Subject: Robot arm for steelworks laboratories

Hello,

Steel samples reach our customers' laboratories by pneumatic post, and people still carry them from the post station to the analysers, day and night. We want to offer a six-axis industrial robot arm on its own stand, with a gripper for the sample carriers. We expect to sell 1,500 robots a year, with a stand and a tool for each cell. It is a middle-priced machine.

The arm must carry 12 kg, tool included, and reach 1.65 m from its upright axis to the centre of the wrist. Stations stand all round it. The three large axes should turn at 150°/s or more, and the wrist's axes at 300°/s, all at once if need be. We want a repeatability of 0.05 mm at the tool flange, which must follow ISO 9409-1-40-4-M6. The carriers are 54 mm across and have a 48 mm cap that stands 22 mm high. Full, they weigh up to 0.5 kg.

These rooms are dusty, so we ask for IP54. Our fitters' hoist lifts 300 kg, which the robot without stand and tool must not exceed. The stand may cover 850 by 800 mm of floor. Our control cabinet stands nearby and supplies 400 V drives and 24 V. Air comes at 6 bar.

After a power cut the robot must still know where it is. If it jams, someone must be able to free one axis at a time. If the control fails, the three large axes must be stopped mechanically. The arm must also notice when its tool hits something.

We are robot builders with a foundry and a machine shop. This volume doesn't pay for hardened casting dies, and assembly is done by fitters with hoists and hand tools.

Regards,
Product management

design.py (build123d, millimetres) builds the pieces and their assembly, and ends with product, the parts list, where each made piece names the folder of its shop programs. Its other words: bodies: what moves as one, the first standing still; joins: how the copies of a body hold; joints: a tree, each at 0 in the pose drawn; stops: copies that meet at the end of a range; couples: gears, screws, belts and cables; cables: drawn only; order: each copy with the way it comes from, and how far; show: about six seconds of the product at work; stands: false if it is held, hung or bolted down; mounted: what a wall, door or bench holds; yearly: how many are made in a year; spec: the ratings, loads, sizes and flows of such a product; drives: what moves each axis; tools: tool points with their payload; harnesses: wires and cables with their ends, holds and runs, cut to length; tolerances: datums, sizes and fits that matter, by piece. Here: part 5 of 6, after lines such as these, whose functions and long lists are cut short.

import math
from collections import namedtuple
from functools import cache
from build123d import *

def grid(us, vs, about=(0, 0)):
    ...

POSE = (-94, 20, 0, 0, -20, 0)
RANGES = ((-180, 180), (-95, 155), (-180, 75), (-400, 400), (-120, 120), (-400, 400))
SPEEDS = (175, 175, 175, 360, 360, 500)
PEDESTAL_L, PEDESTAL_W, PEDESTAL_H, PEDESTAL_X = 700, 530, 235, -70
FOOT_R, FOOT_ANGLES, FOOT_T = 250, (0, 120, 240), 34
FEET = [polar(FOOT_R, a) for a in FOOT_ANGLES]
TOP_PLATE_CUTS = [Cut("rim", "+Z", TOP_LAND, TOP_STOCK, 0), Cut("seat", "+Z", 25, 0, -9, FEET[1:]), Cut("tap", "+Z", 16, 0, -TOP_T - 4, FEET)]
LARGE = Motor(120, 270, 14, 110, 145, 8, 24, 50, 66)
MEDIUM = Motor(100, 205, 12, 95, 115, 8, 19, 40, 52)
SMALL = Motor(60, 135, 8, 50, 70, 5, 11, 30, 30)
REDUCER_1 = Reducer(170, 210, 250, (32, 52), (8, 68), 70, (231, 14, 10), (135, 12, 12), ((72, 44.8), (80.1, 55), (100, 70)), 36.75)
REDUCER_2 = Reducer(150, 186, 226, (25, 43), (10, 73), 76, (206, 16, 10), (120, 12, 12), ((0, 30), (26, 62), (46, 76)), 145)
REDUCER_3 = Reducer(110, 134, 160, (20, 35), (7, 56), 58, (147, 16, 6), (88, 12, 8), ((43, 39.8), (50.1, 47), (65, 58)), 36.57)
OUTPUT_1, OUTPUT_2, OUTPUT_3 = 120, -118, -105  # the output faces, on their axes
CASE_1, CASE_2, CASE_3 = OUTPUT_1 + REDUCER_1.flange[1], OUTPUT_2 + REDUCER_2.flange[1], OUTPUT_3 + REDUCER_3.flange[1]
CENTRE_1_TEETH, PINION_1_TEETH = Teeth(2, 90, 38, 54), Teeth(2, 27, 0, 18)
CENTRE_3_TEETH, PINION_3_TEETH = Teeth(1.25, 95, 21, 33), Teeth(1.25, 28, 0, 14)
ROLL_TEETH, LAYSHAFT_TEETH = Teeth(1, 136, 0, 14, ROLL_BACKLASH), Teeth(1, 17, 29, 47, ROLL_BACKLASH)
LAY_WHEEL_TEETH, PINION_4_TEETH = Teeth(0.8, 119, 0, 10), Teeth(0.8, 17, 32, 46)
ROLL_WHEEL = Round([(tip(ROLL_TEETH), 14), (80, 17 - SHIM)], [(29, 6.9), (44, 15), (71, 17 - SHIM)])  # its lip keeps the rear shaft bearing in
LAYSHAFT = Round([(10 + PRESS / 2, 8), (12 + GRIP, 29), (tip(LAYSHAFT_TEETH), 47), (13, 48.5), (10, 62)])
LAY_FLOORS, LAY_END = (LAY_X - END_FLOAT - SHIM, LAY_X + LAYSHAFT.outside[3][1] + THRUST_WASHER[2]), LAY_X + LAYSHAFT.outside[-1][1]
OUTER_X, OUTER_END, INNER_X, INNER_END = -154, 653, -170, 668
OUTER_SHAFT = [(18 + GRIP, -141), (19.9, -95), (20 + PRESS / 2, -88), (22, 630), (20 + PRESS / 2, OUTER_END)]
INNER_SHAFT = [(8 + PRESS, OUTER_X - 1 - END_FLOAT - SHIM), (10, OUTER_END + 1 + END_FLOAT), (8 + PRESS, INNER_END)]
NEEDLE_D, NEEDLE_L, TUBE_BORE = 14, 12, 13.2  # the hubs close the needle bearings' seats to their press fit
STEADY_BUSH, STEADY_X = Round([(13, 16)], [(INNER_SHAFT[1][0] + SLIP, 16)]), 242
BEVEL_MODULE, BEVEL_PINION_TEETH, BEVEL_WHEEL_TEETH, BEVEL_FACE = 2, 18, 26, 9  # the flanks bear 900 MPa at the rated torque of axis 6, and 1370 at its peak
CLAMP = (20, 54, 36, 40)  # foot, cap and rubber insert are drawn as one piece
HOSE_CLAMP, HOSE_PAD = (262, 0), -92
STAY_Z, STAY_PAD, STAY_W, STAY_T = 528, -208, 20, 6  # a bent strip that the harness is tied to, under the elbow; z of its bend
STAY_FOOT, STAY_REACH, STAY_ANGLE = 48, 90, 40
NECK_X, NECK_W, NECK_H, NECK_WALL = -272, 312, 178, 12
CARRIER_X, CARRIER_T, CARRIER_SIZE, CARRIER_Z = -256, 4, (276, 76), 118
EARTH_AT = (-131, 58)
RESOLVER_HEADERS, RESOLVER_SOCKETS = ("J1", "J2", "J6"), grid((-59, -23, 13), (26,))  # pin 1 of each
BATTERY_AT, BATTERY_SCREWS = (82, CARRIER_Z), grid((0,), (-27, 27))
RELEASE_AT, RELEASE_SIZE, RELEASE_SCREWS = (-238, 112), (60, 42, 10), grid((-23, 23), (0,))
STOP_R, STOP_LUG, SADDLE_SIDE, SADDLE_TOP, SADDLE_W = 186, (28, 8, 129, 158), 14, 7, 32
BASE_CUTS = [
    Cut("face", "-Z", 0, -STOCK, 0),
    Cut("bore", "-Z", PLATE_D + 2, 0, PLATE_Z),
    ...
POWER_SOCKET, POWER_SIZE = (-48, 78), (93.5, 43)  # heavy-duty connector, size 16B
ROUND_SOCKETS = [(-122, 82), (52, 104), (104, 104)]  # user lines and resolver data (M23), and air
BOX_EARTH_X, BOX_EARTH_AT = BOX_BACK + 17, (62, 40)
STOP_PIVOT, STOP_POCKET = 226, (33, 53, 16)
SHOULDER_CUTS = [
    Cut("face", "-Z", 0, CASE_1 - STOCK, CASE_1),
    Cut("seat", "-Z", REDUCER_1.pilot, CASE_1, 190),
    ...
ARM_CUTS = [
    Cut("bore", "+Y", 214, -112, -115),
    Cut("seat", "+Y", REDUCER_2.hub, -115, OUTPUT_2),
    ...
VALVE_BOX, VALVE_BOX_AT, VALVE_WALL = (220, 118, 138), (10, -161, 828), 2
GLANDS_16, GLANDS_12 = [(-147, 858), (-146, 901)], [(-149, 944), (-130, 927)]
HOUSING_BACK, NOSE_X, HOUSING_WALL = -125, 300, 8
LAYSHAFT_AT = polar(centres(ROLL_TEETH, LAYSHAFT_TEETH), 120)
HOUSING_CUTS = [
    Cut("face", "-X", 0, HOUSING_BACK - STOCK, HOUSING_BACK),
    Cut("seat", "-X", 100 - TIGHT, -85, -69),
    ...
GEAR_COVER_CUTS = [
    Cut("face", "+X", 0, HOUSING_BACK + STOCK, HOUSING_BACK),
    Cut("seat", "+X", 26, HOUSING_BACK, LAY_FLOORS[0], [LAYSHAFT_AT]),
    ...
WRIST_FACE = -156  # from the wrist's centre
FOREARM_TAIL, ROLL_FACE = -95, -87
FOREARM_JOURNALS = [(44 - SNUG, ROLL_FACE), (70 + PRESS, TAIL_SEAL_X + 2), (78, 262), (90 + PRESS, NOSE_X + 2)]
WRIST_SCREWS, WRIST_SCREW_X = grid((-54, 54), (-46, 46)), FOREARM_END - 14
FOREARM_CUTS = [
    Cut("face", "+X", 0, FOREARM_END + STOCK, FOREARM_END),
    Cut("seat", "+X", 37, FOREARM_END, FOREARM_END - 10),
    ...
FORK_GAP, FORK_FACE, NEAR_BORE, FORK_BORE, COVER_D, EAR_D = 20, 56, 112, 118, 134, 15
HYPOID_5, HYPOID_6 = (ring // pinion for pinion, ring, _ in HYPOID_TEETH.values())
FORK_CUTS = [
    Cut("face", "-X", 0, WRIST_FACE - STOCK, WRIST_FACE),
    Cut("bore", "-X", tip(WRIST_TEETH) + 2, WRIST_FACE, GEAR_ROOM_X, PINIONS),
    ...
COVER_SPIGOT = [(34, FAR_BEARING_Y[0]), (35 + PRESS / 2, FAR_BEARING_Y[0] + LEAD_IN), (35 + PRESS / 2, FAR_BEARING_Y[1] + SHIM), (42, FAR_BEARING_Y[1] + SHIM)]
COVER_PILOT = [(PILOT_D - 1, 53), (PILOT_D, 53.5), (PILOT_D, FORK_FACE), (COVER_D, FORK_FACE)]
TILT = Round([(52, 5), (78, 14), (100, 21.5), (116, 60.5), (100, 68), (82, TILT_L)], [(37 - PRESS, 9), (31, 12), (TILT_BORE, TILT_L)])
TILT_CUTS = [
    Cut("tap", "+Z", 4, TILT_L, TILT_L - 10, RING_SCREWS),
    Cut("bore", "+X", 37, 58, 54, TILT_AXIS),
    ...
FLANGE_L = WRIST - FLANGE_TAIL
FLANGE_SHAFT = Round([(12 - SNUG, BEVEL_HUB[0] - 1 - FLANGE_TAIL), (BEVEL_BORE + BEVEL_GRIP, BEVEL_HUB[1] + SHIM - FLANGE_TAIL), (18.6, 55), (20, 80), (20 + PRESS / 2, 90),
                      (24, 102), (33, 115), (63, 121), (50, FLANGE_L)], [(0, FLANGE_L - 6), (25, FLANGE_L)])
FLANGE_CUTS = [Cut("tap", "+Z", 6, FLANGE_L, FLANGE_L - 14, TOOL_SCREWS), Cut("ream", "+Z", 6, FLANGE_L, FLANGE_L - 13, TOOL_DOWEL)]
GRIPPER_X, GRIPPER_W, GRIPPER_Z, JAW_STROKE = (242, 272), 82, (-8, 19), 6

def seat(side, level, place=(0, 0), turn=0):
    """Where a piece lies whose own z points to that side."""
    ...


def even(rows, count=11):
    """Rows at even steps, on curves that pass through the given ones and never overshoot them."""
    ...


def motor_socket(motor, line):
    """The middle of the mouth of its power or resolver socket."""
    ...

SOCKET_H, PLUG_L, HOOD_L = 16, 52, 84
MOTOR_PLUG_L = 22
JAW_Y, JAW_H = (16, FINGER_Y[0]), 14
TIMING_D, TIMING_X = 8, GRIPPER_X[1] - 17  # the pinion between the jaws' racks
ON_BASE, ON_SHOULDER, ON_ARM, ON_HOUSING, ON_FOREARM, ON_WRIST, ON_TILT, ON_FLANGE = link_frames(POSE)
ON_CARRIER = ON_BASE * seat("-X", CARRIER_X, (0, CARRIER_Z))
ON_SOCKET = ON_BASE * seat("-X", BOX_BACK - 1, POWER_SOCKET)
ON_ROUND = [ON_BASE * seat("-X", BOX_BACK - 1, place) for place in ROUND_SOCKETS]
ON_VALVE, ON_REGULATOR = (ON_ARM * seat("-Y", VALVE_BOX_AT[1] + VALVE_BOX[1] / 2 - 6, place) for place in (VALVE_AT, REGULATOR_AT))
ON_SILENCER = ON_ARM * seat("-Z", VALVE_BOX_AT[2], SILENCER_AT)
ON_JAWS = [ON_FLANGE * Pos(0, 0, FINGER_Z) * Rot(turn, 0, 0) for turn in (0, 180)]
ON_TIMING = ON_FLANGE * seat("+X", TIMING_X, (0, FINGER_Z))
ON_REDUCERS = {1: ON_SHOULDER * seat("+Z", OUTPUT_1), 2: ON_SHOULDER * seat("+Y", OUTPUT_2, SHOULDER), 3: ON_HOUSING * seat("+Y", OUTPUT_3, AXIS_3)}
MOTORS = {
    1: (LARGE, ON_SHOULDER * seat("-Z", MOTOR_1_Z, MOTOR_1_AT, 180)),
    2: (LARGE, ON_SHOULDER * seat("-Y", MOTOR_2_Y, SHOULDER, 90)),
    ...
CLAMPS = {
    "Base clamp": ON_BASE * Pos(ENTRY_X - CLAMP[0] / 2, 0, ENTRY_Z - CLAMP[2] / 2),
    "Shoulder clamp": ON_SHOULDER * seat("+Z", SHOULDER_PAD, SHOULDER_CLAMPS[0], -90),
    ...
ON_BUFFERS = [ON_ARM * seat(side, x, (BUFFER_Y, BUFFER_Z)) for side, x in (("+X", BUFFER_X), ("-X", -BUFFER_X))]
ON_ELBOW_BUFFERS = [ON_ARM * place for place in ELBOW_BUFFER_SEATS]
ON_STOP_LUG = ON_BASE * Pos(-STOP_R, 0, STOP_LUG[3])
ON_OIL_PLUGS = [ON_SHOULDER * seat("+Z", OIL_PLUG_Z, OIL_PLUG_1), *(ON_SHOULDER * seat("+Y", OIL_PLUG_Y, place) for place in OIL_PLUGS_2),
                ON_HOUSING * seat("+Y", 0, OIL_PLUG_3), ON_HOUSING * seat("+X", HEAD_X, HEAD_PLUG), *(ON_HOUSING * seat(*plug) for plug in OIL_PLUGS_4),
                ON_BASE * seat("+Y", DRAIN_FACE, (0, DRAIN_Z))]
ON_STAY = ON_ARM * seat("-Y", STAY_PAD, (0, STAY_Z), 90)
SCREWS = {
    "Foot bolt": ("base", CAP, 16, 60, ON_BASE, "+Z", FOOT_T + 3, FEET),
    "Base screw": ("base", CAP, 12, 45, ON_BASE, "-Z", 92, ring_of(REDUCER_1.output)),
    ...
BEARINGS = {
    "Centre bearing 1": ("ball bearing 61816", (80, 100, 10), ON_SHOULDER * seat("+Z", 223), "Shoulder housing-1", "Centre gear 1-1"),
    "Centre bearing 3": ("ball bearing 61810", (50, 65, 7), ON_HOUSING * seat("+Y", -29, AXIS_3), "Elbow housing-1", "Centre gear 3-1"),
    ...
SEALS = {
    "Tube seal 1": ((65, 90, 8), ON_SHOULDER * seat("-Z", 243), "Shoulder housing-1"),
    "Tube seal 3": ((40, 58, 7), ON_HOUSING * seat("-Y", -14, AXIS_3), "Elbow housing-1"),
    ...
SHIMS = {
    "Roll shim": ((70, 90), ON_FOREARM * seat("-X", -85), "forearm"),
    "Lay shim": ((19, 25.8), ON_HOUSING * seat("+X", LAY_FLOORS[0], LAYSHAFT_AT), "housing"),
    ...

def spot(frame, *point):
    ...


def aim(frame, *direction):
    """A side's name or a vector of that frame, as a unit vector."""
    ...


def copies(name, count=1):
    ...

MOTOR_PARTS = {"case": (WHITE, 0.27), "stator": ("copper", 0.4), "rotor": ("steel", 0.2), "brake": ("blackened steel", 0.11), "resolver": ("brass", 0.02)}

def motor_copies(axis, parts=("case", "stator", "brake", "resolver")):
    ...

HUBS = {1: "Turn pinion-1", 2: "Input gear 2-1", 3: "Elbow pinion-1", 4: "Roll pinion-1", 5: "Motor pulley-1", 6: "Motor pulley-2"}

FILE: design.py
BODIES = {
    "base": ["Base-1", "Reducer 1 output-1", "Board carrier-1"],
    "shoulder": ["Shoulder housing-1", "Reducer 1 case-1", "Reducer 2 case-1", *copies("Oil plug", 3), "Shoulder clamp-1", "Motor cable clamp-1", *copies("Motor plug", 2),
                 *copies("Resolver plug", 2), *motor_copies(1), *motor_copies(2)],
    "lower arm": ["Lower arm-1", "Reducer 2 output-1", "Reducer 3 output-1", "Elbow cap-1", "Cable guard-1", "Cable stay-1", "Lower clamp-1", "Upper clamp-1", *copies("Arm buffer", 2),
                  *copies("Elbow buffer", 2), *copies("Buffer bush", 4), *copies("Box bracket", 2), "Valve box-1", "Valve box lid-1", "Gripper valve-1", "Sensor regulator-1",
                  "Exhaust silencer-1", *copies("Large gland", 2), *copies("Small gland", 2)],
    "housing": ["Elbow housing-1", "Reducer 3 case-1", "Gear cover-1", "Rear cover-1", "Resolver plug-3", *copies("Oil plug", 7)[3:], "Rear cover gasket-1",
                "Elbow clamp-1", "Hose clamp-1", "Motor plug-3", *copies("Motor plate", 2), *copies("Belt", 2), *(c for k in (3, 4, 5, 6) for c in motor_copies(k))],
    "forearm": ["Forearm-1", "Roll wheel-1", "Wrist fork-1", "Wrist cover-1"],
    "tilt": ["Tilt housing-1", "Hypoid ring 5-1"],
    "flange": ["Tool flange-1", "Tool adapter-1", "Collision sensor-1", "Collision sensor head-1", "Sensor plug-1", "Tool disc-1", "Gripper mount-1",
               "Gripper body-1", "Gripper keeper-1", *copies("Air fitting", 2), "Hose clip-1", "Flange nut-1", "Flange spacer-1",
               "Sample carrier-1", "Sample cap-1"],  # the pads hold the carrier by friction, and a station takes it when they open
    "left jaw": ["Gripper jaw-1", "Finger-1", "Finger pad-1"],
    "right jaw": ["Gripper jaw-2", "Finger-2", "Finger pad-2"],
    "gripper pinion": ["Gripper pinion-1"],
    "stop pin": ["Stop pin-1"],
    "centre gear 1": ["Centre gear 1-1"],
    "centre gear 3": ["Centre gear 3-1"],
    "layshaft": ["Layshaft-1", "Thrust washer-3"],
    "outer shaft": ["Outer shaft-1"],
    "inner shaft": ["Inner shaft-1", *copies("Thrust washer", 2)],
    "pinion 5": ["Hypoid pinion 5-1", "Gear spacer-1", "Pinion washer-1"],
    "pinion 6": ["Hypoid pinion 6-1"],
    "ring 6": ["Hypoid ring 6-1"],
    **{f"rotor {k}": [f"Motor {k} rotor-1", HUBS[k]] for k in (1, 2, 3)},
    **{f"rotor {k}": [f"Motor {k} rotor-1"] for k in (4, 5, 6)},
}
# What is pressed in or on, and the copy that carries it.
# Dowels (m6), sleeves, bushes, seals, caps, self-clinching stand-offs and the journals of bought shafts are drawn at their nominal size
PRESSED = {
    **{f"{name} outer ring-1": b[3] for name, b in BEARINGS.items()},
    **{f"{name} inner ring-1": b[4] for name, b in BEARINGS.items()},
    **{f"{name}-1": s[2] for name, s in SEALS.items()},
    **dict.fromkeys(copies("Standoff", 4), "Board carrier-1"),
    "Base cable tube-1": "Base-1", "Stop pivot-1": "Shoulder housing-1", "Sealing cap-1": "Lower arm-1", "Elbow cable tube-1": "Lower arm-1",
    **dict.fromkeys(copies("Cover dowel", 2), "Elbow housing-1"), **dict.fromkeys(copies("Wrist dowel", 2), "Forearm-1"),
    "Grommet-1": "Gear cover-1", "Lay wheel-1": "Layshaft-1", "Lay needle bearing-1": "Elbow housing-1",
    **dict.fromkeys(["Outer shaft gear-1", "Bend pulley-1", *copies("Shaft needle bearing", 2)], "Outer shaft-1"),
    **dict.fromkeys(["Inner shaft gear-1", "Flange pulley-1"], "Inner shaft-1"),
    **dict.fromkeys(["Wrist cap-1", *copies("Pinion needle bearing", 2)], "Wrist fork-1"),
    "Wrist input gear-1": "Hypoid pinion 5-1", "Wrist input gear-2": "Hypoid pinion 6-1", "Bevel pinion-1": "Hypoid ring 6-1",
    "Tilt cap-1": "Tilt housing-1", "Bevel wheel-1": "Tool flange-1", "Seal sleeve-1": "Forearm-1", "Roll dowel-1": "Forearm-1",
    **{HUBS[k]: f"Motor {k} rotor-1" for k in (4, 5, 6)}, "Tail sleeve-1": "Forearm-1",  # warmed, so that they slide on
    **dict.fromkeys(copies("Base tube bush", 2), "Base cable tube-1"), **dict.fromkeys(copies("Elbow tube bush", 2), "Elbow cable tube-1"),
    **dict(zip(copies("Tool dowel", 7), ["Tool flange-1", "Collision sensor-1", "Collision sensor head-1", *["Gripper mount-1"] * 2, *["Gripper body-1"] * 2])),
    **{f"Jaw sleeve-{k + 1}": f"Gripper jaw-{k // 2 + 1}" for k in range(4)}, **dict(zip(copies("Pad dowel", 2), copies("Finger pad", 2))),
}
FLOATING = {ring: PRESSED.pop(ring) for ring in ["Front shaft bearing outer ring-1", "Rear lay bearing outer ring-1"]}
GLUED = {ring: PRESSED.pop(ring) for ring in ["Rear flange bearing inner ring-1"]} | {"Steady bush-1": "Outer shaft-1"}  # retaining compound
SNAPPED = {**dict.fromkeys(copies("Pinion circlip", 2), "Wrist fork-1"), "Flange circlip-1": "Tilt housing-1", "Shaft circlip-1": "Outer shaft-1"}
for copy, carrier in (PRESSED | SNAPPED | GLUED | FLOATING).items():
    next(members for members in BODIES.values() if carrier in members).append(copy)
for name, s in SCREWS.items():
    BODIES[s[0]] += copies(name, len(s[-1]))
for name, s in SHIMS.items():
    BODIES[s[2]] += copies(name)
WALLS = copies("Side wall", 2) + copies("End wall", 2)
JOINS = [[copy, carrier, kind] for kind, held in (("press", PRESSED), ("snap", SNAPPED), ("glue", GLUED)) for copy, carrier in held.items()]
JOINS += [[wall, plate, "weld"] for wall in WALLS for plate in ("Floor plate-1", "Top plate-1")]  # MAG seams


# ================================================================ Joints and drives
def hinge(name, on, moves, frame, side, **more):
    return {"name": name, "type": "hinge", "on": on, "moves": moves, "at": spot(frame, 0, 0, 0), "axis": aim(frame, side), **more}


LINKS = ["base", "shoulder", "lower arm", "housing", "forearm", "tilt", "flange"]
AXES = [(ON_REDUCERS[1] * Pos(0, 0, 38), "+Z"), (ON_REDUCERS[2] * Pos(0, 0, 42), "+Z"), (ON_REDUCERS[3] * Pos(0, 0, 32), "+Z"),
        (ON_FOREARM * Pos(277, 0, 0), "+X"), (ON_TILT, "+Y"), (ON_TILT * Pos(43, 0, 0), "+X")]
JOINTS = [
    *(hinge(f"axis {k + 1}", LINKS[k], LINKS[k + 1], *AXES[k], range=[end - POSE[k] for end in RANGES[k]]) for k in range(6)),
    *(hinge(f"rotor {k}", "shoulder" if k < 3 else "housing", f"rotor {k}", place, "+Z") for k, (_, place) in MOTORS.items()),
    *(hinge(body, on, body, BEARINGS[name][2], "+Z") for body, on, name in (
        ("centre gear 1", "shoulder", "Centre bearing 1"), ("centre gear 3", "housing", "Centre bearing 3"), ("layshaft", "housing", "Rear lay bearing"),
        ("outer shaft", "forearm", "Front shaft bearing"), ("inner shaft", "forearm", "Front shaft bearing"), ("pinion 5", "forearm", "Pinion bearing 5"),
        ("pinion 6", "forearm", "Pinion bearing 6"), ("ring 6", "tilt", "Near tilt bearing"))),
    # The pin swings aside on the base's lug, so that axis 1 passes 180 degrees both ways before it is stopped.
    hinge("stop pin", "shoulder", "stop pin", ON_SHOULDER * Pos(STOP_R, 0, STOP_PIVOT), "+X", slack=True),
    hinge("gripper pinion", "flange", "gripper pinion", ON_TIMING, "+Z"),
    *({"name": body, "type": "slide", "on": "flange", "moves": body, "at": spot(place, GRIPPER_X[1] - 10, sum(JAW_Y) / 2, 0), "axis": aim(place, "+Y"), "range": [0, JAW_STROKE]}
      for body, place in zip(("left jaw", "right jaw"), ON_JAWS)),
]


def couple(follows, drive, ratio, follower, driver, **more):
    return {"follows": follows, "drive": drive, "ratio": ratio, "between": [follower, driver], **more}


# Axis 4 also turns axes 5 and 6 a little, and axis 5 turns axis 6; the controller makes up for it, and each couple names only its own axis
COUPLES = [
    couple("centre gear 1", "axis 1", REDUCER_1.ratio, "Centre gear 1-1", "Reducer 1 output-1", unit=True),
    couple("rotor 1", "centre gear 1", CENTRE_1_TEETH.count / PINION_1_TEETH.count, "Turn pinion-1", "Centre gear 1-1"),
    couple("rotor 2", "axis 2", -REDUCER_2.ratio, "Input gear 2-1", "Reducer 2 output-1", unit=True),
    couple("centre gear 3", "axis 3", REDUCER_3.ratio, "Centre gear 3-1", "Reducer 3 output-1", unit=True),
    couple("rotor 3", "centre gear 3", CENTRE_3_TEETH.count / PINION_3_TEETH.count, "Elbow pinion-1", "Centre gear 3-1"),
    couple("layshaft", "axis 4", -ROLL_TEETH.count / LAYSHAFT_TEETH.count, "Layshaft-1", "Roll wheel-1"),
    couple("rotor 4", "layshaft", -LAY_WHEEL_TEETH.count / PINION_4_TEETH.count, "Roll pinion-1", "Lay wheel-1"),
    couple("pinion 5", "axis 5", HYPOID_5, "Hypoid pinion 5-1", "Hypoid ring 5-1", unit=True),
    couple("outer shaft", "pinion 5", -1, "Outer shaft gear-1", "Wrist input gear-1"),
    {"follows": "rotor 5", "drive": "outer shaft", "between": ["Motor pulley-1", "Bend pulley-1"], "belt": "Belt-1"},
    couple("ring 6", "axis 6", -BEVEL_WHEEL_TEETH / BEVEL_PINION_TEETH, "Bevel pinion-1", "Bevel wheel-1"),
    couple("pinion 6", "ring 6", -HYPOID_6, "Hypoid pinion 6-1", "Hypoid ring 6-1", unit=True),
    couple("inner shaft", "pinion 6", -1, "Inner shaft gear-1", "Wrist input gear-2"),
    {"follows": "rotor 6", "drive": "inner shaft", "between": ["Motor pulley-2", "Flange pulley-1"], "belt": "Belt-2"},
    couple("gripper pinion", "left jaw", -math.degrees(2 / TIMING_D), "Gripper pinion-1", "Gripper jaw-1", unit=True),
    couple("right jaw", "gripper pinion", -math.radians(TIMING_D / 2), "Gripper jaw-2", "Gripper pinion-1", unit=True),
]
TORQUES = ((550, 1400), (900, 1700), (265, 660), (50, 120), (40, 90), (15, 35))  # rated and peak, N m

DRIVES = [{"joint": f"axis {k}", "by": motor_copies(k, ("stator", "rotor")), "rated": rated, "peak": peak, "speed": speed, "brake": True,
           **({"with": f"axis {k - 1}"} if k > 4 else {})} for k, (rated, peak), speed in zip(MOTORS, TORQUES, SPEEDS)]
DRIVES.append({"joint": "left jaw", "by": ["Gripper body-1", "Gripper jaw-1"], "rated": 240, "peak": 280, "speed": 100})


# ================================================================ Tolerances
def fits(cuts, face, geared=(), more=(), close=0.03):
    """Datum A is the face that the piece seats on, and B its first seat. A press fit is drawn at the middle of its band. geared: the seats and pins that set the centres of gears; close: their zone."""
    features = []
    for cut in cuts:
        if cut.kind == "seat":
            bands = {"size": "H7" if cut.size == round(cut.size) else "JS6" if cut.size <= 100 else "JS7", "position": close if round(cut.size) in geared else 0.1, "ra": 1.6}
        elif cut.kind in ("ream", "pin"):
            bands = {"size": "H7", "position": close if geared and cut.kind == "ream" or cut.size in geared else 0.08}
        else:
            continue
        features += [{"at": spot(seat(cut.side, (cut.start + cut.end) / 2, place), cut.size / 2, 0, 0), **bands} for place in cut.places]
    features = [*more, *features]
    return {"general": "ISO 2768-mK", "datums": [list(face), features[0]["at"]], "features": features}


def true_rounds(steps, bands, axis="Z", start=0, close=0.03):
    """Steps of a turned outside or bore that run true to each other, by their number, each with its band."""
    ends = [start, *(end for _, end in steps)]
    return [{"at": spot(seat(axis, (ends[k] + ends[k + 1]) / 2), steps[k][0] / 2, 0, 0), "size": band, "position": close, "ra": 0.8} for k, band in bands.items()]


def placed(table, band, *points):
    """The table, with the faces at these points held to their places."""
    return {**table, "features": [*table["features"], *({"at": list(point), "place": band} for point in points)]}


TOLERANCES = {
    "Top plate": fits(TOP_PLATE_CUTS, (FOOT_R - 50, 0, 0)),
    "Base": fits(BASE_CUTS, (FOOT_R + 20, 0, 0)),
    "Shoulder housing": fits(SHOULDER_CUTS, (REDUCER_1.ring[0] / 2, 0, CASE_1), (REDUCER_1.pilot, REDUCER_2.pilot, LARGE.pilot, 100), close=0.07),
    "Lower arm": fits(ARM_CUTS, (30, OUTPUT_2, 0)),
    "Elbow housing": placed(fits(HOUSING_CUTS, (HOUSING_BACK, 0, -76), (100, NEEDLE_D, REDUCER_3.pilot, 65, MEDIUM.pilot), close=0.05), 0.1, (LAY_FLOORS[1], LAYSHAFT_AT[0] + 8.5, LAYSHAFT_AT[1])),
    "Gear cover": placed(fits(GEAR_COVER_CUTS, (HOUSING_BACK, 0, -76), (26, SMALL.pilot)), 0.1, (LAY_FLOORS[0], LAYSHAFT_AT[0] + 11.5, LAYSHAFT_AT[1])),
    "Layshaft": placed(fits([], (5.5, 0, LAYSHAFT.outside[0][1]), more=true_rounds(LAYSHAFT.outside, {0: "js5", 4: "js5"}, close=0.01)), 0.1, (5.5, 0, LAYSHAFT.outside[3][1])),
    # The roll wheel's pilot runs true to the journal beside it, as one pass turns both; the front seat and the wrist's dowel holes are bored in one set-up.
    "Forearm": fits(FOREARM_CUTS, (ROLL_FACE, 0, 33), (32, 37, 6), true_rounds(FOREARM_JOURNALS, {1: "js6", 0: "js6", 3: "js6"}, "X", FOREARM_TAIL, close=0.1), close=0.1),
    "Roll wheel": fits([], (0, 33.5, 15), more=true_rounds(ROLL_WHEEL.inside, {1: "H6"}, close=0.02)),
    "Outer shaft": placed(fits([], (8, 0, OUTER_X), more=true_rounds(OUTER_SHAFT, {2: "js5", 4: "js5", 0: "js5"}, start=OUTER_X, close=0.04)), 0.2, (8, 0, OUTER_END)),
    "Inner shaft": placed(fits([], (4.4, 0, INNER_SHAFT[0][1]), more=[{"at": [INNER_SHAFT[1][0] / 2, 0, STEADY_X], "size": "h6", "ra": 0.8},  # the shafting's own ground skin is the datum
                                                                     *true_rounds(INNER_SHAFT, {0: "js5", 2: "js5"}, start=INNER_X, close=0.03)]), 0.2, (4.4, 0, INNER_SHAFT[1][1])),
    "Wrist fork": fits(FORK_CUTS, (WRIST_FACE, 0, 40), (35, 26, 47, FORK_BORE), close=0.05),
    "Wrist cover": fits([], (0, FORK_FACE, 63), more=[{"at": [d / 2, y - 1, 0], "size": "js6", "position": 0.03, "ra": 0.8} for d, y in (COVER_PILOT[2], COVER_SPIGOT[2])]),
    "Tilt housing": fits(TILT_CUTS, (22, 0, 0), (32, 28), true_rounds(TILT.inside, {0: "JS6", 2: "H6"}), close=0.04),
    "Tool flange": fits(FLANGE_CUTS, (20, 0, FLANGE_L), more=true_rounds(FLANGE_SHAFT.outside, {4: "js5", 0: "js5", 1: "js5", 8: "h8"}) + true_rounds(FLANGE_SHAFT.inside, {1: "H7"})),
}


# ================================================================ Order of assembly
def put(what, frame=None, side=None, travel=None):
    names = [what] if isinstance(what, str) else what
    return {"put": names, **({"from": aim(frame, side), "travel": travel} if side else {})}


def drive_in(name):
    _, _, _, length, frame, side, _, places = SCREWS[name]
    return put(copies(name, len(places)), frame, side, length + 260)


def swing_in(name, frame, side, lift, places):
    """Pieces that come in from the side, and then go straight home; a straight driver has 250 of room over each."""
    return [{"put": [copy], "path": [[lift * v for v in aim(frame, side)], [400 * v for v in aim(frame, *seat(side, 0, place).position)]]}
            for copy, place in zip(copies(name, len(places)), places)]


def rings(name):
    return [f"{name} outer ring-1", f"{name} inner ring-1"]


def group(name, *steps):
    return {"group": name, "steps": list(steps)}


def fit_motor(axis):
    place = MOTORS[axis][1]
    plate = [put(f"Motor plate-{axis - 4}", place, "+Z", 50), drive_in(f"Motor {axis} screw")] if axis > 4 else []
    return group(f"motor {axis}", put(motor_copies(axis, MOTOR_PARTS)), *plate, put(HUBS[axis], place, "+Z", 100), drive_in(f"Set screw {axis}"))


def fit_oil_plugs(*numbers):
    return [put(f"Oil plug-{k}", ON_OIL_PLUGS[k - 1], "+Z", 350) for k in numbers]


def fit_shim(name):
    return put(f"{name}-1", SHIMS[name][1], "+Z", 140)


def fit_clamp(name):
    return [put(f"{name}-1", CLAMPS[name], "+Z", 400), drive_in(f"{name} screw")]


def fit_finger(k, side):
    jaw = ON_JAWS[k - 1]
    return [group(f"finger {k}", put(f"Finger pad-{k}"), put(f"Pad dowel-{k}", jaw, "+Y", 20), put(f"Finger-{k}", jaw, "+Y", 20), drive_in(f"{side} pad screw")),
            put([f"Jaw sleeve-{2 * k - 1}", f"Jaw sleeve-{2 * k}"], jaw, "+Y", 40), put(f"@finger {k}", jaw, "+Y", 60), drive_in(f"{side} finger screw")]


def fit_buffer(copy, bush, screw, place):
    return [put(copy, place, "+Z", 300), put(f"Buffer bush-{bush}", place, "+Z", 300), drive_in(screw)]


BENCH_WORK = [
    *map(fit_motor, MOTORS),
    group("base", put("Base-1"), *fit_buffer("Stop buffer-1", 5, "Stop buffer screw", ON_STOP_LUG), *fit_oil_plugs(8)),
    group("base tube", put("Base cable tube-1"), put("Base tube bush-1", ON_BASE, "-Z", 20), put("Base tube bush-2", ON_BASE, "+Z", 20)),
    group("lower arm", put("Lower arm-1"), *fit_buffer("Arm buffer-1", 1, "Front buffer screw", ON_BUFFERS[0]), *fit_buffer("Arm buffer-2", 2, "Rear buffer screw", ON_BUFFERS[1]),
          *fit_buffer("Elbow buffer-1", 3, "Elbow buffer screw", ON_ELBOW_BUFFERS[0]), *fit_buffer("Elbow buffer-2", 4, "Rear elbow buffer screw", ON_ELBOW_BUFFERS[1])),
    group("gear cover", put("Gear cover-1"), fit_shim("Lay shim"), put("Rear shaft seal-1", ON_HOUSING, "+X", 30), put("Grommet-1", ON_HOUSING, "+X", 30)),
    group("layshaft", put("Layshaft-1"), put("Lay wheel-1", ON_HOUSING, "-X", 50), put(rings("Rear lay bearing"), ON_HOUSING, "-X", 30)),
    group("forearm", put("Forearm-1"), put("Seal sleeve-1", ON_HOUSING, "-X", 420), put("Tail sleeve-1", ON_HOUSING, "-X", 60), put("Roll dowel-1", ON_HOUSING, "-X", 40),
          put("Tail shaft seal-1", ON_HOUSING, "-X", 30), put(rings("Rear shaft bearing"), ON_HOUSING, "-X", 30), put(copies("Wrist dowel", 2), ON_HOUSING, "+X", 30)),
    group("outer shaft", put("Outer shaft-1"), put("Steady bush-1", ON_HOUSING, "-X", 430)),
    group("inner shaft", put("Inner shaft-1"), put("Thrust washer-2", ON_HOUSING, "+X", 30), put("Inner shaft gear-1", ON_HOUSING, "+X", 30)),
    # A centre gear gets its bearing on the bench, over an anvil. Its housing is warmed to 90 C, and the outer ring then drops in: no force goes through the balls.
    *(group(f"centre gear {k}", put(f"Centre gear {k}-1"), put(rings(f"Centre bearing {k}"), ON_REDUCERS[k], "+Z", 30)) for k in (1, 3)),
    # Whatever is pressed on one end of a drive shaft is pressed against an anvil at its other end.
    group("upper arm", put("Elbow housing-1"), put("Tube seal 3-1", ON_HOUSING, "-Y", 110), put("@centre gear 3", ON_HOUSING, "-Y", 110), put("Lay needle bearing-1", ON_HOUSING, "-X", 70),
          put(["Reducer 3 case-1", "Reducer 3 output-1"], ON_HOUSING, "-Y", 110), drive_in("Reducer 3 screw"),
          put("@motor 3", ON_HOUSING, "+Y", 170), drive_in("Motor 3 screw"), *fit_oil_plugs(4, 5, 6, 7), *fit_clamp("Elbow clamp"), *fit_clamp("Hose clamp"),
          put(rings("Nose bearing"), ON_HOUSING, "+X", 60), put("Nose seal-1", ON_HOUSING, "+X", 40), put("Tail seal-1", ON_HOUSING, "-X", 90), put("@forearm", ON_HOUSING, "+X", 420),
          put(rings("Tail bearing"), ON_HOUSING, "-X", 80), fit_shim("Roll shim"), put("Thrust washer-3", ON_HOUSING, "-X", 70),
          put("Roll wheel-1", ON_HOUSING, "-X", 60), drive_in("Roll wheel screw"), put("@outer shaft", ON_HOUSING, "+X", 830), put("Shaft circlip-1", ON_HOUSING, "-X", 80),
          put("Front shaft seal-1", ON_HOUSING, "+X", 50), put(rings("Front shaft bearing"), ON_HOUSING, "+X", 40), put("Outer shaft gear-1", ON_HOUSING, "+X", 30),
          put("@layshaft", ON_HOUSING, "-X", 90), put(copies("Cover dowel", 2), ON_HOUSING, "-X", 60), put("@gear cover", ON_HOUSING, "-X", 50), drive_in("Gear cover screw"),
          put("Bend pulley-1", ON_HOUSING, "-X", 70), put("Shaft needle bearing-1", ON_HOUSING, "-X", 70), put("Shaft needle bearing-2", ON_HOUSING, "+X", 30),
          put("@inner shaft", ON_HOUSING, "+X", 860),
          put("Belt-1", ON_HOUSING, "-X", 70), put("Thrust washer-1", ON_HOUSING, "-X", 70), fit_shim("Shaft shim"), put("Flange pulley-1", ON_HOUSING, "-X", 70), put("Belt-2", ON_HOUSING, "-X", 70),
          put("@motor 5", ON_HOUSING, "-X", 70), drive_in("Plate 5 screw"), put("@motor 6", ON_HOUSING, "-X", 180), drive_in("Plate 6 screw"),
          put("@motor 4", ON_HOUSING, "-X", 240), drive_in("Motor 4 screw")),
    group("elbow tube", put("Elbow cable tube-1"), put("Elbow tube bush-1", ON_ARM, "-Y", 20), put("Elbow tube bush-2", ON_ARM, "+Y", 20)),
    group("ring 6", put("Hypoid ring 6-1"), fit_shim("Near tilt shim")),
    group("ring 5", put("Hypoid ring 5-1"), put(rings("Far tilt bearing"), ON_WRIST, "+Y", 30)),
    # The near tilt bearing is pressed into the tilt housing on the bench; its inner ring then slides onto the hub of ring 6.
    group("tilt", put("Tilt housing-1"), put(rings("Near tilt bearing"), ON_TILT, "-Y", 30), put(rings("Rear flange bearing"), ON_TILT, "+X", 110), put("Tilt cap-1", ON_TILT, "-X", 30), drive_in("Wrist oil plug")),
    # Through the open side of the tilt housing, a forked prop centres and backs the bevel wheel while the flange is pressed into it; the nut meanwhile hangs on the plain land behind its thread.
    # From that side, too, a straight key holds the nut by a slot while the flange is turned by its tool face, and a straight driver tightens the nut's set screw.
    group("wrist", put("Wrist fork-1"), put(rings("Ring bearing"), ON_WRIST, "+Y", 160), fit_shim("Ring shim"), put("@ring 6", ON_WRIST, "+Y", 160),
          put("Near tilt seal-1", ON_WRIST, "+Y", 120), put("@tilt", ON_WRIST, "+Y", 130),
          put("Bevel pinion-1", ON_WRIST, "+Y", 140), put("Bevel wheel-1", ON_WRIST, "+Y", 110), fit_shim("Bevel shim"), put("Flange spacer-1", ON_TILT, "+X", 60), put("Flange nut-1", ON_WRIST, "+Y", 110),
          put(rings("Front flange bearing"), ON_TILT, "+X", 60), put("Flange circlip-1", ON_TILT, "+X", 50),
          put("Flange seal-1", ON_TILT, "+X", 50), put("Tool flange-1", ON_TILT, "+X", 130),
          put("Far tilt seal-1", ON_WRIST, "+Y", 70), put("@ring 5", ON_WRIST, "+Y", 50), drive_in("Ring gear screw"),
          fit_shim("Far tilt shim"), put("Wrist cover-1", ON_WRIST, "+Y", 60), drive_in("Wrist cover screw"), put("Wrist cap-1", ON_WRIST, "-Y", 30),
          put(copies("Pinion needle bearing", 2), ON_WRIST, "-X", 120), put("Hypoid pinion 5-1", ON_WRIST, "-X", 140), put("Hypoid pinion 6-1", ON_WRIST, "-X", 140),
          fit_shim("Pinion shim 5"), fit_shim("Pinion shim 6"), put(rings("Pinion bearing 5"), ON_WRIST, "-X", 80), put(rings("Pinion bearing 6"), ON_WRIST, "-X", 80),
          fit_shim("Circlip shim 5"), fit_shim("Circlip shim 6"), put(copies("Pinion circlip", 2), ON_WRIST, "-X", 60),
          put("Gear spacer-1", ON_WRIST, "-X", 60), put(copies("Wrist input gear", 2), ON_WRIST, "-X", 60), put("Pinion washer-1", ON_WRIST, "-X", 30), drive_in("Pinion screw")),
    group("valve box", put("Valve box-1"), put("Gripper valve-1", ON_ARM, "-Y", 140), drive_in("Valve screw"), put("Sensor regulator-1", ON_ARM, "-Y", 140), drive_in("Regulator screw"),
          put("Exhaust silencer-1", ON_ARM, "-Z", 30), put(copies("Large gland", 2) + copies("Small gland", 2), ON_ARM, "+X", 30),
          put(copies("Box bracket", 2), ON_ARM, "-Z", 30), drive_in("Valve box screw")),
    group("electronics", put("Board carrier-1"), put(copies("Standoff", 4), ON_CARRIER, "-Z", 20), put("Measurement board-1", ON_CARRIER, "+Z", 30), drive_in("Board screw"),
          put("Backup battery-1", ON_CARRIER, "+Z", 40), drive_in("Battery screw")),
    group("connection box", put("Connection box-1"), put("Power socket-1", ON_BASE, "-X", 50), drive_in("Socket screw"),
          put([*copies("Round socket", 2), "Air socket-1"], ON_BASE, "-X", 50), drive_in("Box earth stud")),
    group("sensor", put(["Collision sensor-1", "Collision sensor head-1"]), put("Tool dowel-2", ON_FLANGE, "-X", 30), put("Tool dowel-3", ON_FLANGE, "+X", 30)),
    group("jaws", put(["Gripper body-1", "Gripper pinion-1", *copies("Gripper jaw", 2)]), put(["Tool dowel-6", "Tool dowel-7"], ON_FLANGE, "+Z", 30)),
    group("gripper", put("Gripper mount-1"), put(["Tool dowel-4", "Tool dowel-5"], ON_FLANGE, "-X", 30), put("Tool disc-1", ON_FLANGE, "-X", 30), drive_in("Mount screw"),
          put("@jaws", ON_FLANGE, "-Z", 80), put("Gripper keeper-1", ON_FLANGE, "-Z", 60), drive_in("Gripper screw"),
          put(copies("Air fitting", 2), ON_FLANGE, "-X", 30), put("Hose clip-1", ON_FLANGE, "-Y", 40), drive_in("Hose clip screw")),
]
ORDER = [
    put("Floor plate-1"), put(WALLS[:2], ON_BASE, "+Z", 50), put(WALLS[2:], ON_BASE, "+Z", 220), put("Top plate-1", ON_BASE, "+Z", 50),
    put(copies("Anchor", 4), ON_BASE, "+Z", 260), put(copies("Guide sleeve", 2), ON_BASE, "+Z", 30),
    *BENCH_WORK,
    # The robot is built on an open stand: the harness is led through the base from below, and the bottom plate goes on last.
    group("robot", put("Shoulder housing-1"), put("Tube seal 1-1", ON_BASE, "-Z", 100), put("@centre gear 1", ON_BASE, "-Z", 100),
          put(["Reducer 1 case-1", "Reducer 1 output-1"], ON_BASE, "-Z", 100), drive_in("Reducer 1 screw"),
          put("Stop pin-1", ON_BASE, "-Z", 180), put("Stop pivot-1", ON_SHOULDER, "+X", 160), *fit_oil_plugs(1, 2, 3),
          *fit_clamp("Shoulder clamp"), *fit_clamp("Motor cable clamp"),
          put("@base", ON_BASE, "-Z", 100), drive_in("Base screw"), put("@base tube", ON_BASE, "-Z", 270),
          put("@motor 1", ON_BASE, "+Z", 420), drive_in("Motor 1 screw"), put(["Reducer 2 case-1", "Reducer 2 output-1"], ON_SHOULDER, "-Y", 300), drive_in("Reducer 2 screw"),
          put("@motor 2", ON_SHOULDER, "+Y", 300), drive_in("Motor 2 screw"),
          put("@lower arm", ON_ARM, "-Y", 200), drive_in("Arm foot screw"), put("Sealing cap-1", ON_ARM, "-Y", 100),
          put("@upper arm", ON_ARM, "+Y", 300), drive_in("Arm head screw"), put("@elbow tube", ON_ARM, "-Y", 260), put("Elbow cap-1", ON_ARM, "-Y", 60), drive_in("Elbow cap screw"),
          put("@wrist", ON_WRIST, "+X", 80), *swing_in("Wrist screw", ON_FOREARM, "-X", 45, WRIST_SCREWS),
          put("Cable stay-1", ON_ARM, "-Y", 80), drive_in("Stay screw"), put("@valve box", ON_ARM, "+Z", 200), drive_in("Front bracket screw"), drive_in("Rear bracket screw"),
          put("@electronics", ON_BASE, "-X", 200), drive_in("Carrier screw"), put("Base clamp-1", ON_BASE, "-X", 200), put(["Lower clamp-1", "Upper clamp-1"], ON_ARM, "-Y", 80),
          put("Brake release button-1", ON_BASE, "+Z", 60), drive_in("Release screw"), drive_in("Base clamp screw"), drive_in("Earth stud"),
          put("Cable guard-1", ON_ARM, "-Y", 80), drive_in("Guard screw"), put("Box gasket-1", ON_BASE, "-X", 200), put("Rear cover gasket-1", ON_HOUSING, "-X", 230),
          *(put([f"Motor plug-{k}", f"Resolver plug-{k}"], MOTORS[k][1], "+Y", 60) for k in (1, 2, 3)),
          put("@connection box", ON_BASE, "-X", 200), drive_in("Connection box screw"), put("Rear cover-1", ON_HOUSING, "-X", 230), drive_in("Rear cover screw"),
          put("Valve box lid-1", ON_ARM, "-Y", 60), drive_in("Lid screw"), put("Bottom plate-1", ON_BASE, "-Z", 70), drive_in("Bottom plate screw")),
    put("@robot", ON_BASE, "+Z", 60), *swing_in("Foot washer", ON_BASE, "+Z", 15, FEET), *swing_in("Foot bolt", ON_BASE, "+Z", 75, FEET),
    put("Power plug-1", ON_BASE, "-X", 80), drive_in("Hood screw"), put([*copies("Round plug", 2), "Air coupling-1"], ON_BASE, "-X", 120),
    put("Tool dowel-1", ON_FLANGE, "+X", 30), put("Tool adapter-1", ON_FLANGE, "+X", 30), drive_in("Tool screw"),
    put("@sensor", ON_FLANGE, "+X", 30), drive_in("Sensor screw"), put("Sensor plug-1", ON_FLANGE, "+Z", 40),
    put("@gripper", ON_FLANGE, "+X", 30), drive_in("Disc screw"), *fit_finger(1, "Left"), *fit_finger(2, "Right"),
    put(["Sample carrier-1", "Sample cap-1"], ON_FLANGE, "-Z", 80),
]


# ================================================================ Wiring
# The controller stands in a cabinet of its own, and is left out. What it supplies through the floor cables:
#   400 V, three phases, from one servo drive for each motor: 5 A (axes 1, 2), 2.2 A (axis 3), 1 A (axes 4 to 6), three times that at the peak; its stop buttons cut the drives;
#   24 V for the brakes, 0.8 A each, both switched and standing: each button on the base changes one brake over to the standing supply, which may also come from outside;
#   24 V, 0.3 A and an RS-485 pair for the measurement board, which excites and reads the six resolvers; the backup battery feeds only its turn counter while the cabinet is off;
#   24 V, 0.1 A for the gripper's valve and the collision sensor's contact, in the user cable; air at 6 bar.
MOTOR_WIRE = {LARGE: ("1.5 mm2", 5), MEDIUM: ("0.75 mm2", 2.2), SMALL: ("0.5 mm2", 1)}


def resolver_pins(axis):
    """Its three pairs, each with its return and its screen, and their pins on the board's connector."""
    nets = ["EXC_A" if axis < 4 else "EXC_B", "GND", "GND", *(net for wave in ("SIN", "COS") for net in (f"{wave}{axis}", f"{wave}{axis}_RETURN", "GND"))]
    return [(net, 9 * ((axis - 1) % 2) + k + 1) for k, net in enumerate(nets)]


def motor_pin(axis, core):
    """The third place of an M23 power plug is its leading earth contact, which is bonded to the shell."""
    order = ("U", "V", "W", "PE", "BRAKE 0V", "BRAKE") if MOTORS[axis][0] == SMALL else ("U", "V", "PE", "BRAKE", "BRAKE 0V", "W")
    return f"motor {axis}.{order.index(core) + 1}"


def motor_wires(axis):
    """From the plugs in the connection box. Loose, slippery cores bear the twist in the hollow axes; a closed sleeve is their second insulation."""
    size, amps = MOTOR_WIRE[MOTORS[axis][0]]
    plug, first = ("heavy", 4 * axis - 3) if axis < 3 else ("light", 4 * axis - 11)
    cores = [("U", f"U{axis}", "brown", amps), ("V", f"V{axis}", "black", amps), ("W", f"W{axis}", "grey", amps), ("PE", "PE", "green-yellow", 0)]
    return [*([net, f"{plug}.{first + k}", motor_pin(axis, core), f"{size} PTFE 600 V {colour}", load] for k, (core, net, colour, load) in enumerate(cores)),
            ["BRAKE 0V", f"light.{16 + axis}", motor_pin(axis, "BRAKE 0V"), "0.5 mm2 PTFE 600 V blue", 0.8]]


def resolver_pairs(axis):
    """Each pair has a spiral screen, earthed at the board by its drain wire."""
    cores = [[net, str(pin), str(k + 1), ("white", "brown", "grey")[k % 3], 0.04] for k, (net, pin) in enumerate(resolver_pins(axis))]
    return [{"kind": "3x0.14 screened robot cable", "d": 4, "from": f"resolvers {(axis + 1) // 2}", "to": f"resolver {axis}", "cores": cores[k:k + 3]} for k in (0, 3, 6)]


def hose(start, end, d=6):
    return {"kind": f"PU hose {d}x{HOSE_BORES[d]} black", "d": d, "from": start, "to": end}


def wire_end(copy, by, frame, at, out, **more):
    return {"on": copy, "by": by, "at": spot(frame, *at), "out": aim(frame, out), "row": aim(frame, "+Y" if "X" in out else "+X"), **more}


def motor_end(axis, line):
    motor, place = MOTORS[axis]
    x, y, z = motor_socket(motor, line)
    inside, outside, plug = {"power": ("Mini-Fit 2x3", "M23 6", "Motor plug"), "resolver": ("Micro-Fit 2x5", "M12 12", "Resolver plug")}[line]
    if motor == SMALL:
        return wire_end(f"Motor {axis} case-1", inside, place, (x, y, z), "+Z", keyed="by its length and label")
    return wire_end(f"Motor {axis} case-1", outside, place, (x, y + MOTOR_PLUG_L, z), "+Y", drawn=f"{plug}-{axis}", fitted_in_place=True)


def motor_fork(axis):
    """Where a motor's branch parts for its two plugs."""
    motor, place = MOTORS[axis]
    _, y, z = motor_socket(motor, "power")
    return fork(place, (3, y + 3, z + 58), "-Z") if motor == SMALL else fork(place, (0, y + MOTOR_PLUG_L + 55, z), "-Y")


def box_plug(name, out, mate):
    by, at = BOX_PLUGS[name]
    return {"by": by, "body": "base", "at": spot(ON_BASE, *at), "out": aim(ON_BASE, out), "row": aim(ON_BASE, "+X"), "mates": f"{mate}.{name}"}


def user_cable(start, end):
    return {"kind": "4x0.14 robot cable", "d": 3.9, "from": start, "to": end, "cores": [[net, str(k), str(k), colour, 0.1] for k, (net, colour) in enumerate(USER_CORES, 1)]}


def fork(frame, at, *along):
    return {"at": spot(frame, *at), "along": aim(frame, *along)}


def led(frame, *points):
    return [spot(frame, *p) for p in points]


def clamp_hold(name):
    return {"by": f"{name}-1", **fork(CLAMPS[name], (0, 0, CLAMP[2] / 2), "+X")}


def gland_hold(copy, place, side):
    return {"by": copy, **fork(ON_ARM, (VALVE_BOX_AT[0] + VALVE_BOX[0] / 2 + 9, *place), side)}


HOSE_BORES = {4: 2.5, 6: 4}
USER_CORES = (("USER 0V", "blue"), ("USER 24V", "brown"), ("COLLISION", "white"), ("VALVE", "black"))
POWER_PINS = {str(k + 1): spot(ON_SOCKET, *place, -12) for k, place in enumerate(grid(range(-27, 28, 6), (-9, -3, 3, 9)))}
POWER_PINS |= {pin: spot(ON_SOCKET, x, 0, -12) for pin, x in (("PE1", -36), ("PE2", 36))}  # the frame's earth contacts, which make first and break last
# The connection box is wired on the bench. Three plug pairs join it to the arm, on tails that reach out of the base, and the box comes off when they, the data plug and the hose are pulled.
BOX_PLUGS = {"heavy": ("Mega-Fit 2x5", (-308, 45, 58)), "light": ("Mini-Fit 2x12", (-308, 45, 26)), "user": ("Micro-Fit 2x2", (-335, -85, 24))}
SUPPLY_WIRES = [*(wire for k in MOTORS for wire in motor_wires(k)),
                ["BRAKE SWITCHED", "light.23", "release.7", "0.75 mm2 PTFE 600 V red", 4.8], ["BRAKE 24V", "light.24", "release.8", "0.75 mm2 PTFE 600 V orange", 0.8]]
EARTH_WIRE = "2.5 mm2 PTFE 600 V green-yellow"
# Both bundles lie in a loose spiral in the base, which winds and unwinds with axis 1, so that little twist is left for the cable tube.
# The clamps' caps and the elbow cap are left loose until it is laid
ARM_HARNESS = {
    "name": "Arm", "after": "Brake release button-1",
    "ends": {
        **{name: box_plug(name, "+Y", "Box leads") for name in ("heavy", "light")},
        "user": box_plug("user", "-Y", "User lead"),
        "earth": wire_end("Earth stud-1", "ring M5", ON_BASE, (CARRIER_X, *EARTH_AT), "+Y", row=aim(ON_BASE, "-X")),
        "air": wire_end("Air socket-1", "fitting", ON_ROUND[2], (0, 0, -10), "-Z"),
        "release": wire_end("Brake release button-1", "Mini-Fit 2x4", ON_BASE, (*RELEASE_AT, NECK_H - 19), "-Z"),
        **{f"resolvers {k}": {"board": "Measurement board-1", "ref": ref, "keyed": "by its length and label"} for k, ref in enumerate(RESOLVER_HEADERS, 1)},
        **{f"motor {k}": motor_end(k, "power") for k in MOTORS},
        **{f"resolver {k}": motor_end(k, "resolver") for k in MOTORS},
        "valve": wire_end("Gripper valve-1", "screw", ON_VALVE, (30, -12, 6), "+X", pitch=3),
        "regulator": wire_end("Sensor regulator-1", "fitting", ON_REGULATOR, (30, -10, 14), "+X"),
    },
    "holds": {
        **{name: clamp_hold(name) for name in CLAMPS if name != "Hose clamp"},
        **{f"fork {k}": motor_fork(k) for k in MOTORS},
        "gland": gland_hold("Large gland-1", GLANDS_16[0], "-X"),
        "base fork": fork(ON_BASE, (-205, -8, 40), 10, 2, -2),
        "elbow fork": {"tie": "Cable stay-1", **fork(ON_STAY * Pos(0, 0, STAY_T / 2) * Rot(0, -STAY_ANGLE, 0), (STAY_REACH - 12, 0, STAY_T / 2 + 16), "+X")},
        "rear fork": fork(ON_HOUSING, (-155, 53, -106), -10, -2, 2),
    },
    "runs": [
        {"via": ["heavy", 260, *led(ON_BASE, (-300, 112, 62), (-262, 118, 62), (-246, 70, 58), (-244, 15, 48)), "base fork"], "cover": "sleeve"},
        {"via": ["light", 260, *led(ON_BASE, (-300, 108, 30), (-262, 114, 32), (-246, 70, 30), (-244, 15, 32)), "base fork"], "cover": "sleeve"},
        ["earth", 140, *led(ON_BASE, (-256, -85, 52), (-238, -45, 46)), "base fork"],
        ["user", 245, *led(ON_BASE, (-312, -122, 26), (-282, -95, 24), (-262, -40, 26)), "base fork"],
        ["air", 320, *led(ON_BASE, (-322, 95, 95), (-312, 45, 86), (-300, -25, 100), (-280, -45, 70), (-250, -20, 44)), "base fork"],
        {"via": ["release", 210, *led(ON_BASE, (-240, 105, 100), (-244, 50, 60), (-235, 5, 48)), "base fork"], "cover": "ties"},
        ["resolvers 1", 145, *led(ON_BASE, (-266, -80, 42), (-245, -35, 34)), "base fork"],
        ["resolvers 2", 105, *led(ON_BASE, (-256, -42, 45)), "base fork"],
        ["resolvers 3", 90, *led(ON_BASE, (-256, -14, 50)), "base fork"],
        {"via": ["base fork", 64, "Base clamp"], "cover": "sleeve"},
        {"via": ["Base clamp", 1160, *led(ON_BASE, (-80, -32, 36), (-50, -125, 24), (50, -155, 20), (150, -70, 20), (145, 55, 20), (60, 125, 20), (-30, 105, 22), (-42, 40, 38), (-10, 0, 110)),
                 *led(ON_SHOULDER, (0, -8, 200), (8, -30, 272)), "Shoulder clamp"], "cover": "sleeve"},
        {"via": ["Base clamp", 1000, *led(ON_BASE, (-70, -22, 46), (-35, -100, 44), (45, -125, 42), (120, -55, 42), (115, 45, 42), (55, 95, 42), (0, 65, 48), (12, 6, 110)),
                 *led(ON_SHOULDER, (0, 10, 200), (8, 30, 274)), "Motor cable clamp"], "cover": "sleeve"},
        {"via": ["Motor cable clamp", 390, *led(ON_SHOULDER, (-10, 180, 315), (-80, 205, 410), (-110, 195, 490)), "fork 1"], "cover": "sleeve"},
        {"via": ["Motor cable clamp", 245, *led(ON_SHOULDER, (20, 185, 330), (-10, 230, 400)), "fork 2"], "cover": "sleeve"},
        {"via": ["Shoulder clamp", 595, *led(ON_ARM, (-66, -200, -175), (-45, -255, -110), (-20, -272, 10), (-5, -245, 130)), "Lower clamp"], "cover": "conduit 23"},
        {"via": ["Lower clamp", 121, "Upper clamp"], "cover": "conduit 23"},
        {"via": ["Upper clamp", 225, *led(ON_ARM, (0, -234, 490)), "elbow fork"], "cover": "conduit 23"},
        {"via": ["elbow fork", 520, *led(ON_ARM, (0, -295, 650), (0, -245, 698), (0, -130, 700), (0, -10, 700)), *led(ON_HOUSING, (-18, 40, -110)), "Elbow clamp"], "cover": "sleeve"},
        {"via": ["Elbow clamp", 210, *led(ON_HOUSING, (-120, 90, -110), (-108, 160, -113)), "fork 3"], "cover": "sleeve"},
        {"via": ["Elbow clamp", 82, "rear fork"], "cover": "sleeve"},
        {"via": ["rear fork", 230, *led(ON_HOUSING, (-195, 20, -72), (-200, 0, -20), (-198, -22, 25)), "fork 4"], "cover": "ties"},
        {"via": ["rear fork", 135, *led(ON_HOUSING, (-200, 25, -80)), "fork 5"], "cover": "ties"},
        {"via": ["rear fork", 160, *led(ON_HOUSING, (-210, 5, -88)), "fork 6"], "cover": "ties"},
        *({"via": [f"fork {k}", 60, f"{plug} {k}"], "cover": "sleeve"} for k in (1, 2, 3) for plug in ("motor", "resolver")),
        *([f"fork {k}", 52, f"{plug} {k}"] for k in (4, 5, 6) for plug in ("motor", "resolver")),
        {"via": ["elbow fork", 580, *led(ON_ARM, (40, -290, 665), (115, -235, 700), (140, -150, 705), (185, -110, 740), (210, -130, 810), (185, -147, 854)), "gland"], "cover": "sleeve"},
        ["gland", 155, "valve"],
        ["gland", 135, "regulator"],
    ],
    "wires": [*SUPPLY_WIRES, ["PE", "heavy.9", "earth.1", EARTH_WIRE], *([f"BRAKE{k}", f"release.{k}", motor_pin(k, "BRAKE"), "0.5 mm2 PTFE 600 V red", 0.8] for k in MOTORS)],
    "cables": [*(pair for k in MOTORS for pair in resolver_pairs(k)), hose("air", "regulator"), user_cable("user", "valve")],
}
BOX_LEADS = {
    "name": "Box leads", "after": "Air socket-1",
    "ends": {"drives": wire_end("Power socket-1", "ferrule", ON_SOCKET, (0, 0, -12), "-Z", pins=POWER_PINS),
             **{name: box_plug(name, "-Y", "Arm") for name in ("heavy", "light")}},
    "holds": {"fork": fork(ON_BASE, (-310, -32, 56), 2, 10, -4)},
    "runs": [{"via": via, "cover": "sleeve"} for via in (["drives", 62, "fork"], ["fork", 68, "heavy"], ["fork", 78, "light"])],
    "wires": [*([net, f"drives.{k}", plug, *wire] for k, (net, plug, _, *wire) in enumerate(SUPPLY_WIRES, 1)), ["PE", "drives.PE1", "heavy.9", EARTH_WIRE]],
}
USER_LEAD = {
    "name": "User lead", "after": "Air socket-1",
    "ends": {"socket": wire_end("Round socket-1", "solder", ON_ROUND[0], (0, 0, -10), "-Z", pitch=3), "user": box_plug("user", "+Y", "Arm")},
    "runs": [["socket", 160, *led(ON_BASE, (-328, -108, 66), (-335, -70, 52), (-338, -48, 36)), "user"]],
    "cables": [user_cable("socket", "user")],
}
BOX_BOND = {
    "name": "Box bond", "after": "Air socket-1",
    "ends": {"frame": {**wire_end("Power socket-1", "ferrule", ON_SOCKET, (0, 0, 0), "-Z"), "at": POWER_PINS.pop("PE2")},
             "box": wire_end("Box earth stud-1", "ring M5", ON_BASE, (BOX_EARTH_X, *BOX_EARTH_AT), "-Y", row=aim(ON_BASE, "+X"))},
    "runs": [["frame", 105, *led(ON_BASE, (-325, 10, 66), (-340, 30, 45)), "box"]],
    "wires": [["PE", "frame.1", "box.1", EARTH_WIRE]],
}
# The supply passes through the regulator's body to the valve; the valve's exhaust is led out of the box.
BOX_HOSES = [{"name": name, "after": "Exhaust silencer-1", "ends": {"in": start, "out": end}, "runs": [["in", length, "out"]], "cables": [hose("in", "out")]} for name, start, length, end in (
    ("Valve supply", wire_end("Sensor regulator-1", "fitting", ON_REGULATOR, (0, 18, 10), "+Y"), 30, wire_end("Gripper valve-1", "fitting", ON_VALVE, (0, -18, 10), "-Y")),
    ("Valve exhaust", wire_end("Gripper valve-1", "fitting", ON_VALVE, (8, 0, 20), "+Z"), 115, wire_end("Exhaust silencer-1", "fitting", ON_SILENCER, (0, 0, -14), "-Z")))]

# The tool's four lines hang in a loop that is long enough for the whole range of axis 3; beyond the hose clamp they go on as coils.
COIL_START = (HOSE_CLAMP[0] + 35, 0, HOSE_PAD - CLAMP[2] / 2)
DRESS_PACK = {
    "name": "Dress pack", "after": "Brake release button-1",
    "ends": {
        "open": wire_end("Gripper valve-1", "fitting", ON_VALVE, (30, 12, 14), "+X"),
        "close": wire_end("Gripper valve-1", "fitting", ON_VALVE, (30, 1, 8), "+X"),
        "contact": wire_end("Gripper valve-1", "screw", ON_VALVE, (30, -12, 16), "+X", pitch=3),
        "trip air": wire_end("Sensor regulator-1", "fitting", ON_REGULATOR, (30, 10, 16), "+X"),
        "coils": {"by": "open", "body": "housing", "at": spot(ON_HOUSING, *COIL_START), "out": aim(ON_HOUSING, "-X")},
    },
    "holds": {
        **{f"gland {k}": gland_hold(f"Small gland-{k}", place, "+X") for k, place in enumerate(GLANDS_12, 1)},
        "gland 3": gland_hold("Large gland-2", GLANDS_16[1], "+X"),
        "Hose clamp": clamp_hold("Hose clamp"),
    },
    "runs": [
        ["open", 135, "gland 1"], ["close", 130, "gland 2"], ["contact", 135, "gland 3"], ["trip air", 135, "gland 3"],
        *([f"gland {k}", length, *led(ON_ARM, bow), *led(ON_HOUSING, (225 + dx, -112, -60), (215 + dx, -85, -150), (185, -30, -160 - dx), (200, 0, -118)), "Hose clamp"]
          for k, length, bow, dx in ((1, 600, (205, -140, 900), 8), (2, 600, (195, -125, 885), 0), (3, 580, (185, -135, 868), -8))),
        ["Hose clamp", 35, "coils"],
    ],
    "cables": [hose("open", "coils"), hose("close", "coils"), hose("trip air", "coils", 4),
               {"kind": "3x0.25 robot cable", "d": 4.5, "from": "contact", "to": "coils", "cores": [[net, str(k), str(k), colour, 0.02] for k, (net, colour) in enumerate(USER_CORES[:3], 1)]}],
}
DATA_HARNESS = {
    "name": "Data link", "after": "Brake release button-1",
    "ends": {"board": {"board": "Measurement board-1", "ref": "J3"}, "socket": wire_end("Round socket-2", "solder", ON_ROUND[1], (0, 0, -10), "-Z", pitch=3)},
    "runs": [{"via": ["board", 220, *led(ON_BASE, (-305, -10, 120), (-318, -5, 155), (-325, 40, 145)), "socket"], "cover": "twisted"}],
    "wires": [[net, f"board.{k + 1}", f"socket.{k + 1}", f"AWG24 {colour}", 0.3]
              for k, (net, colour) in enumerate((("+24V", "red"), ("GND", "black"), ("RS485_A", "green"), ("RS485_B", "yellow")))],
}
BATTERY_HARNESS = {
    "name": "Battery lead", "after": "Backup battery-1",
    "ends": {"board": {"board": "Measurement board-1", "ref": "J4"}, "pack": wire_end("Backup battery-1", "lead", ON_CARRIER, (BATTERY_AT[0] - 33, 0, 32), "-X", pitch=2.5)},
    "runs": [["pack", 65, *led(ON_CARRIER, (25, -12, 42)), "board"]],
    "wires": [["VBAT", "pack.1", "board.1", "AWG24 red", 0.01], ["GND", "pack.2", "board.2", "AWG24 black", 0.01]],
}


def floor_cable(name, kind, d, end, y, lane, length):
    """It droops from its plug to the floor, and goes on to the cabinet."""
    rest = d / 2 - PEDESTAL_H
    return {"name": name, "ends": {"plug": end, "cabinet": {"by": "open", "at": spot(ON_BASE, -800, lane - 90, rest), "out": aim(ON_BASE, 10, 4, 0)}},
            "runs": [["plug", length, *led(ON_BASE, (-545, (y + lane) / 2, 62), (-598, lane, -30), (-640, lane - 30, -175)), "cabinet"]],
            "cables": [{"kind": kind, "d": d, "from": "plug", "to": "cabinet"}]}


def round_end(k, socket, plug, by):
    return wire_end(socket, by, ON_ROUND[k], (0, 0, PLUG_L), "+Z", drawn=plug)


HARNESSES = [
    ARM_HARNESS, BOX_LEADS, USER_LEAD, BOX_BOND, DATA_HARNESS, BATTERY_HARNESS, *BOX_HOSES, DRESS_PACK,
    floor_cable("Motor floor cable", "ready-made motor cable", 22, wire_end("Power socket-1", "heavy-duty", ON_SOCKET, (0, 0, HOOD_L + 14), "+Z", drawn="Power plug-1"), POWER_SOCKET[0], -75, 550),
    floor_cable("User floor cable", "ready-made control cable", 16, round_end(0, "Round socket-1", "Round plug-1", "M23 4"), ROUND_SOCKETS[0][0], -125, 595),
    floor_cable("Data floor cable", "ready-made screened cable", 12, round_end(1, "Round socket-2", "Round plug-2", "M23 4"), ROUND_SOCKETS[1][0], -35, 620),
    floor_cable("Air supply", "PU hose 12x8 black", 12, round_end(2, "Air socket-1", "Air coupling-1", "fitting"), ROUND_SOCKETS[2][0], -10, 630),
]

# From the hose clamp to the tool hangs a twin coiled hose for the gripper, with the collision sensor's coiled cable and air line inside it. They stretch to twice their length,
# which lets axes 4 and 6 turn half a turn each way; the cell's program keeps to that. A coil has no word among the harnesses, so it is only drawn
COIL_D, INNER_COIL_D, HOSE_D = 38, 22, 6
COIL_ROWS = [(0, 350, -88, -135), (4, 470, -84, -100), (8, 600, -92, -30), (11, 680, -98, -6), (14, 747, -100, -32), (17, 815, -94, -62), (21, 900, -70, -44), (25, 1000, -66, 24)]  # turn, middle


def lay(body, frame, *points):
    """Points of a cord, each with the way to its neighbours."""
    near = [points[0], *points, points[-1]]
    return [[body, spot(frame, *p), aim(frame, *(Vector(b) - Vector(a)))] for a, p, b in zip(near, points, near[2:])]


def coil(shift, d=COIL_D):
    rows, points = list(even(COIL_ROWS, 6 * COIL_ROWS[-1][0] + 1)), []
    for (turn, *middle), (_, *ahead) in zip(rows, rows[1:]):
        step = Vector(ahead) - Vector(middle)
        along = step.normalized()
        side = along.cross(Vector(0, 0, 1)).normalized()
        out = side.cross(along) * math.cos(2 * math.pi * turn) + side * math.sin(2 * math.pi * turn)
        body = "housing" if turn < 2 else "forearm" if turn < 19 else "tilt"
        points.append([body, spot(ON_FOREARM, *(Vector(middle) + out * d / 2 + along * shift)), aim(ON_FOREARM, *(along.cross(out) * math.pi * d + step * 6))])
    return points


def from_clamp(y, z):
    x0, y0, z0 = COIL_START
    return [["housing", spot(ON_HOUSING, x0, y0 + y, z0 + z), aim(ON_HOUSING, "+X")], ["housing", spot(ON_HOUSING, x0 + 30 + y, y0 - 40, z0 - 8 + z), aim(ON_HOUSING, 2, -10, -2)]]


def cord(d, finish, *through):
    return {"d": d, "finish": finish, "through": [point for stretch in through for point in stretch]}


BLUE, INNER_COIL_END = "#4a86d0 plastic", 6 * COIL_ROWS[-2][0]
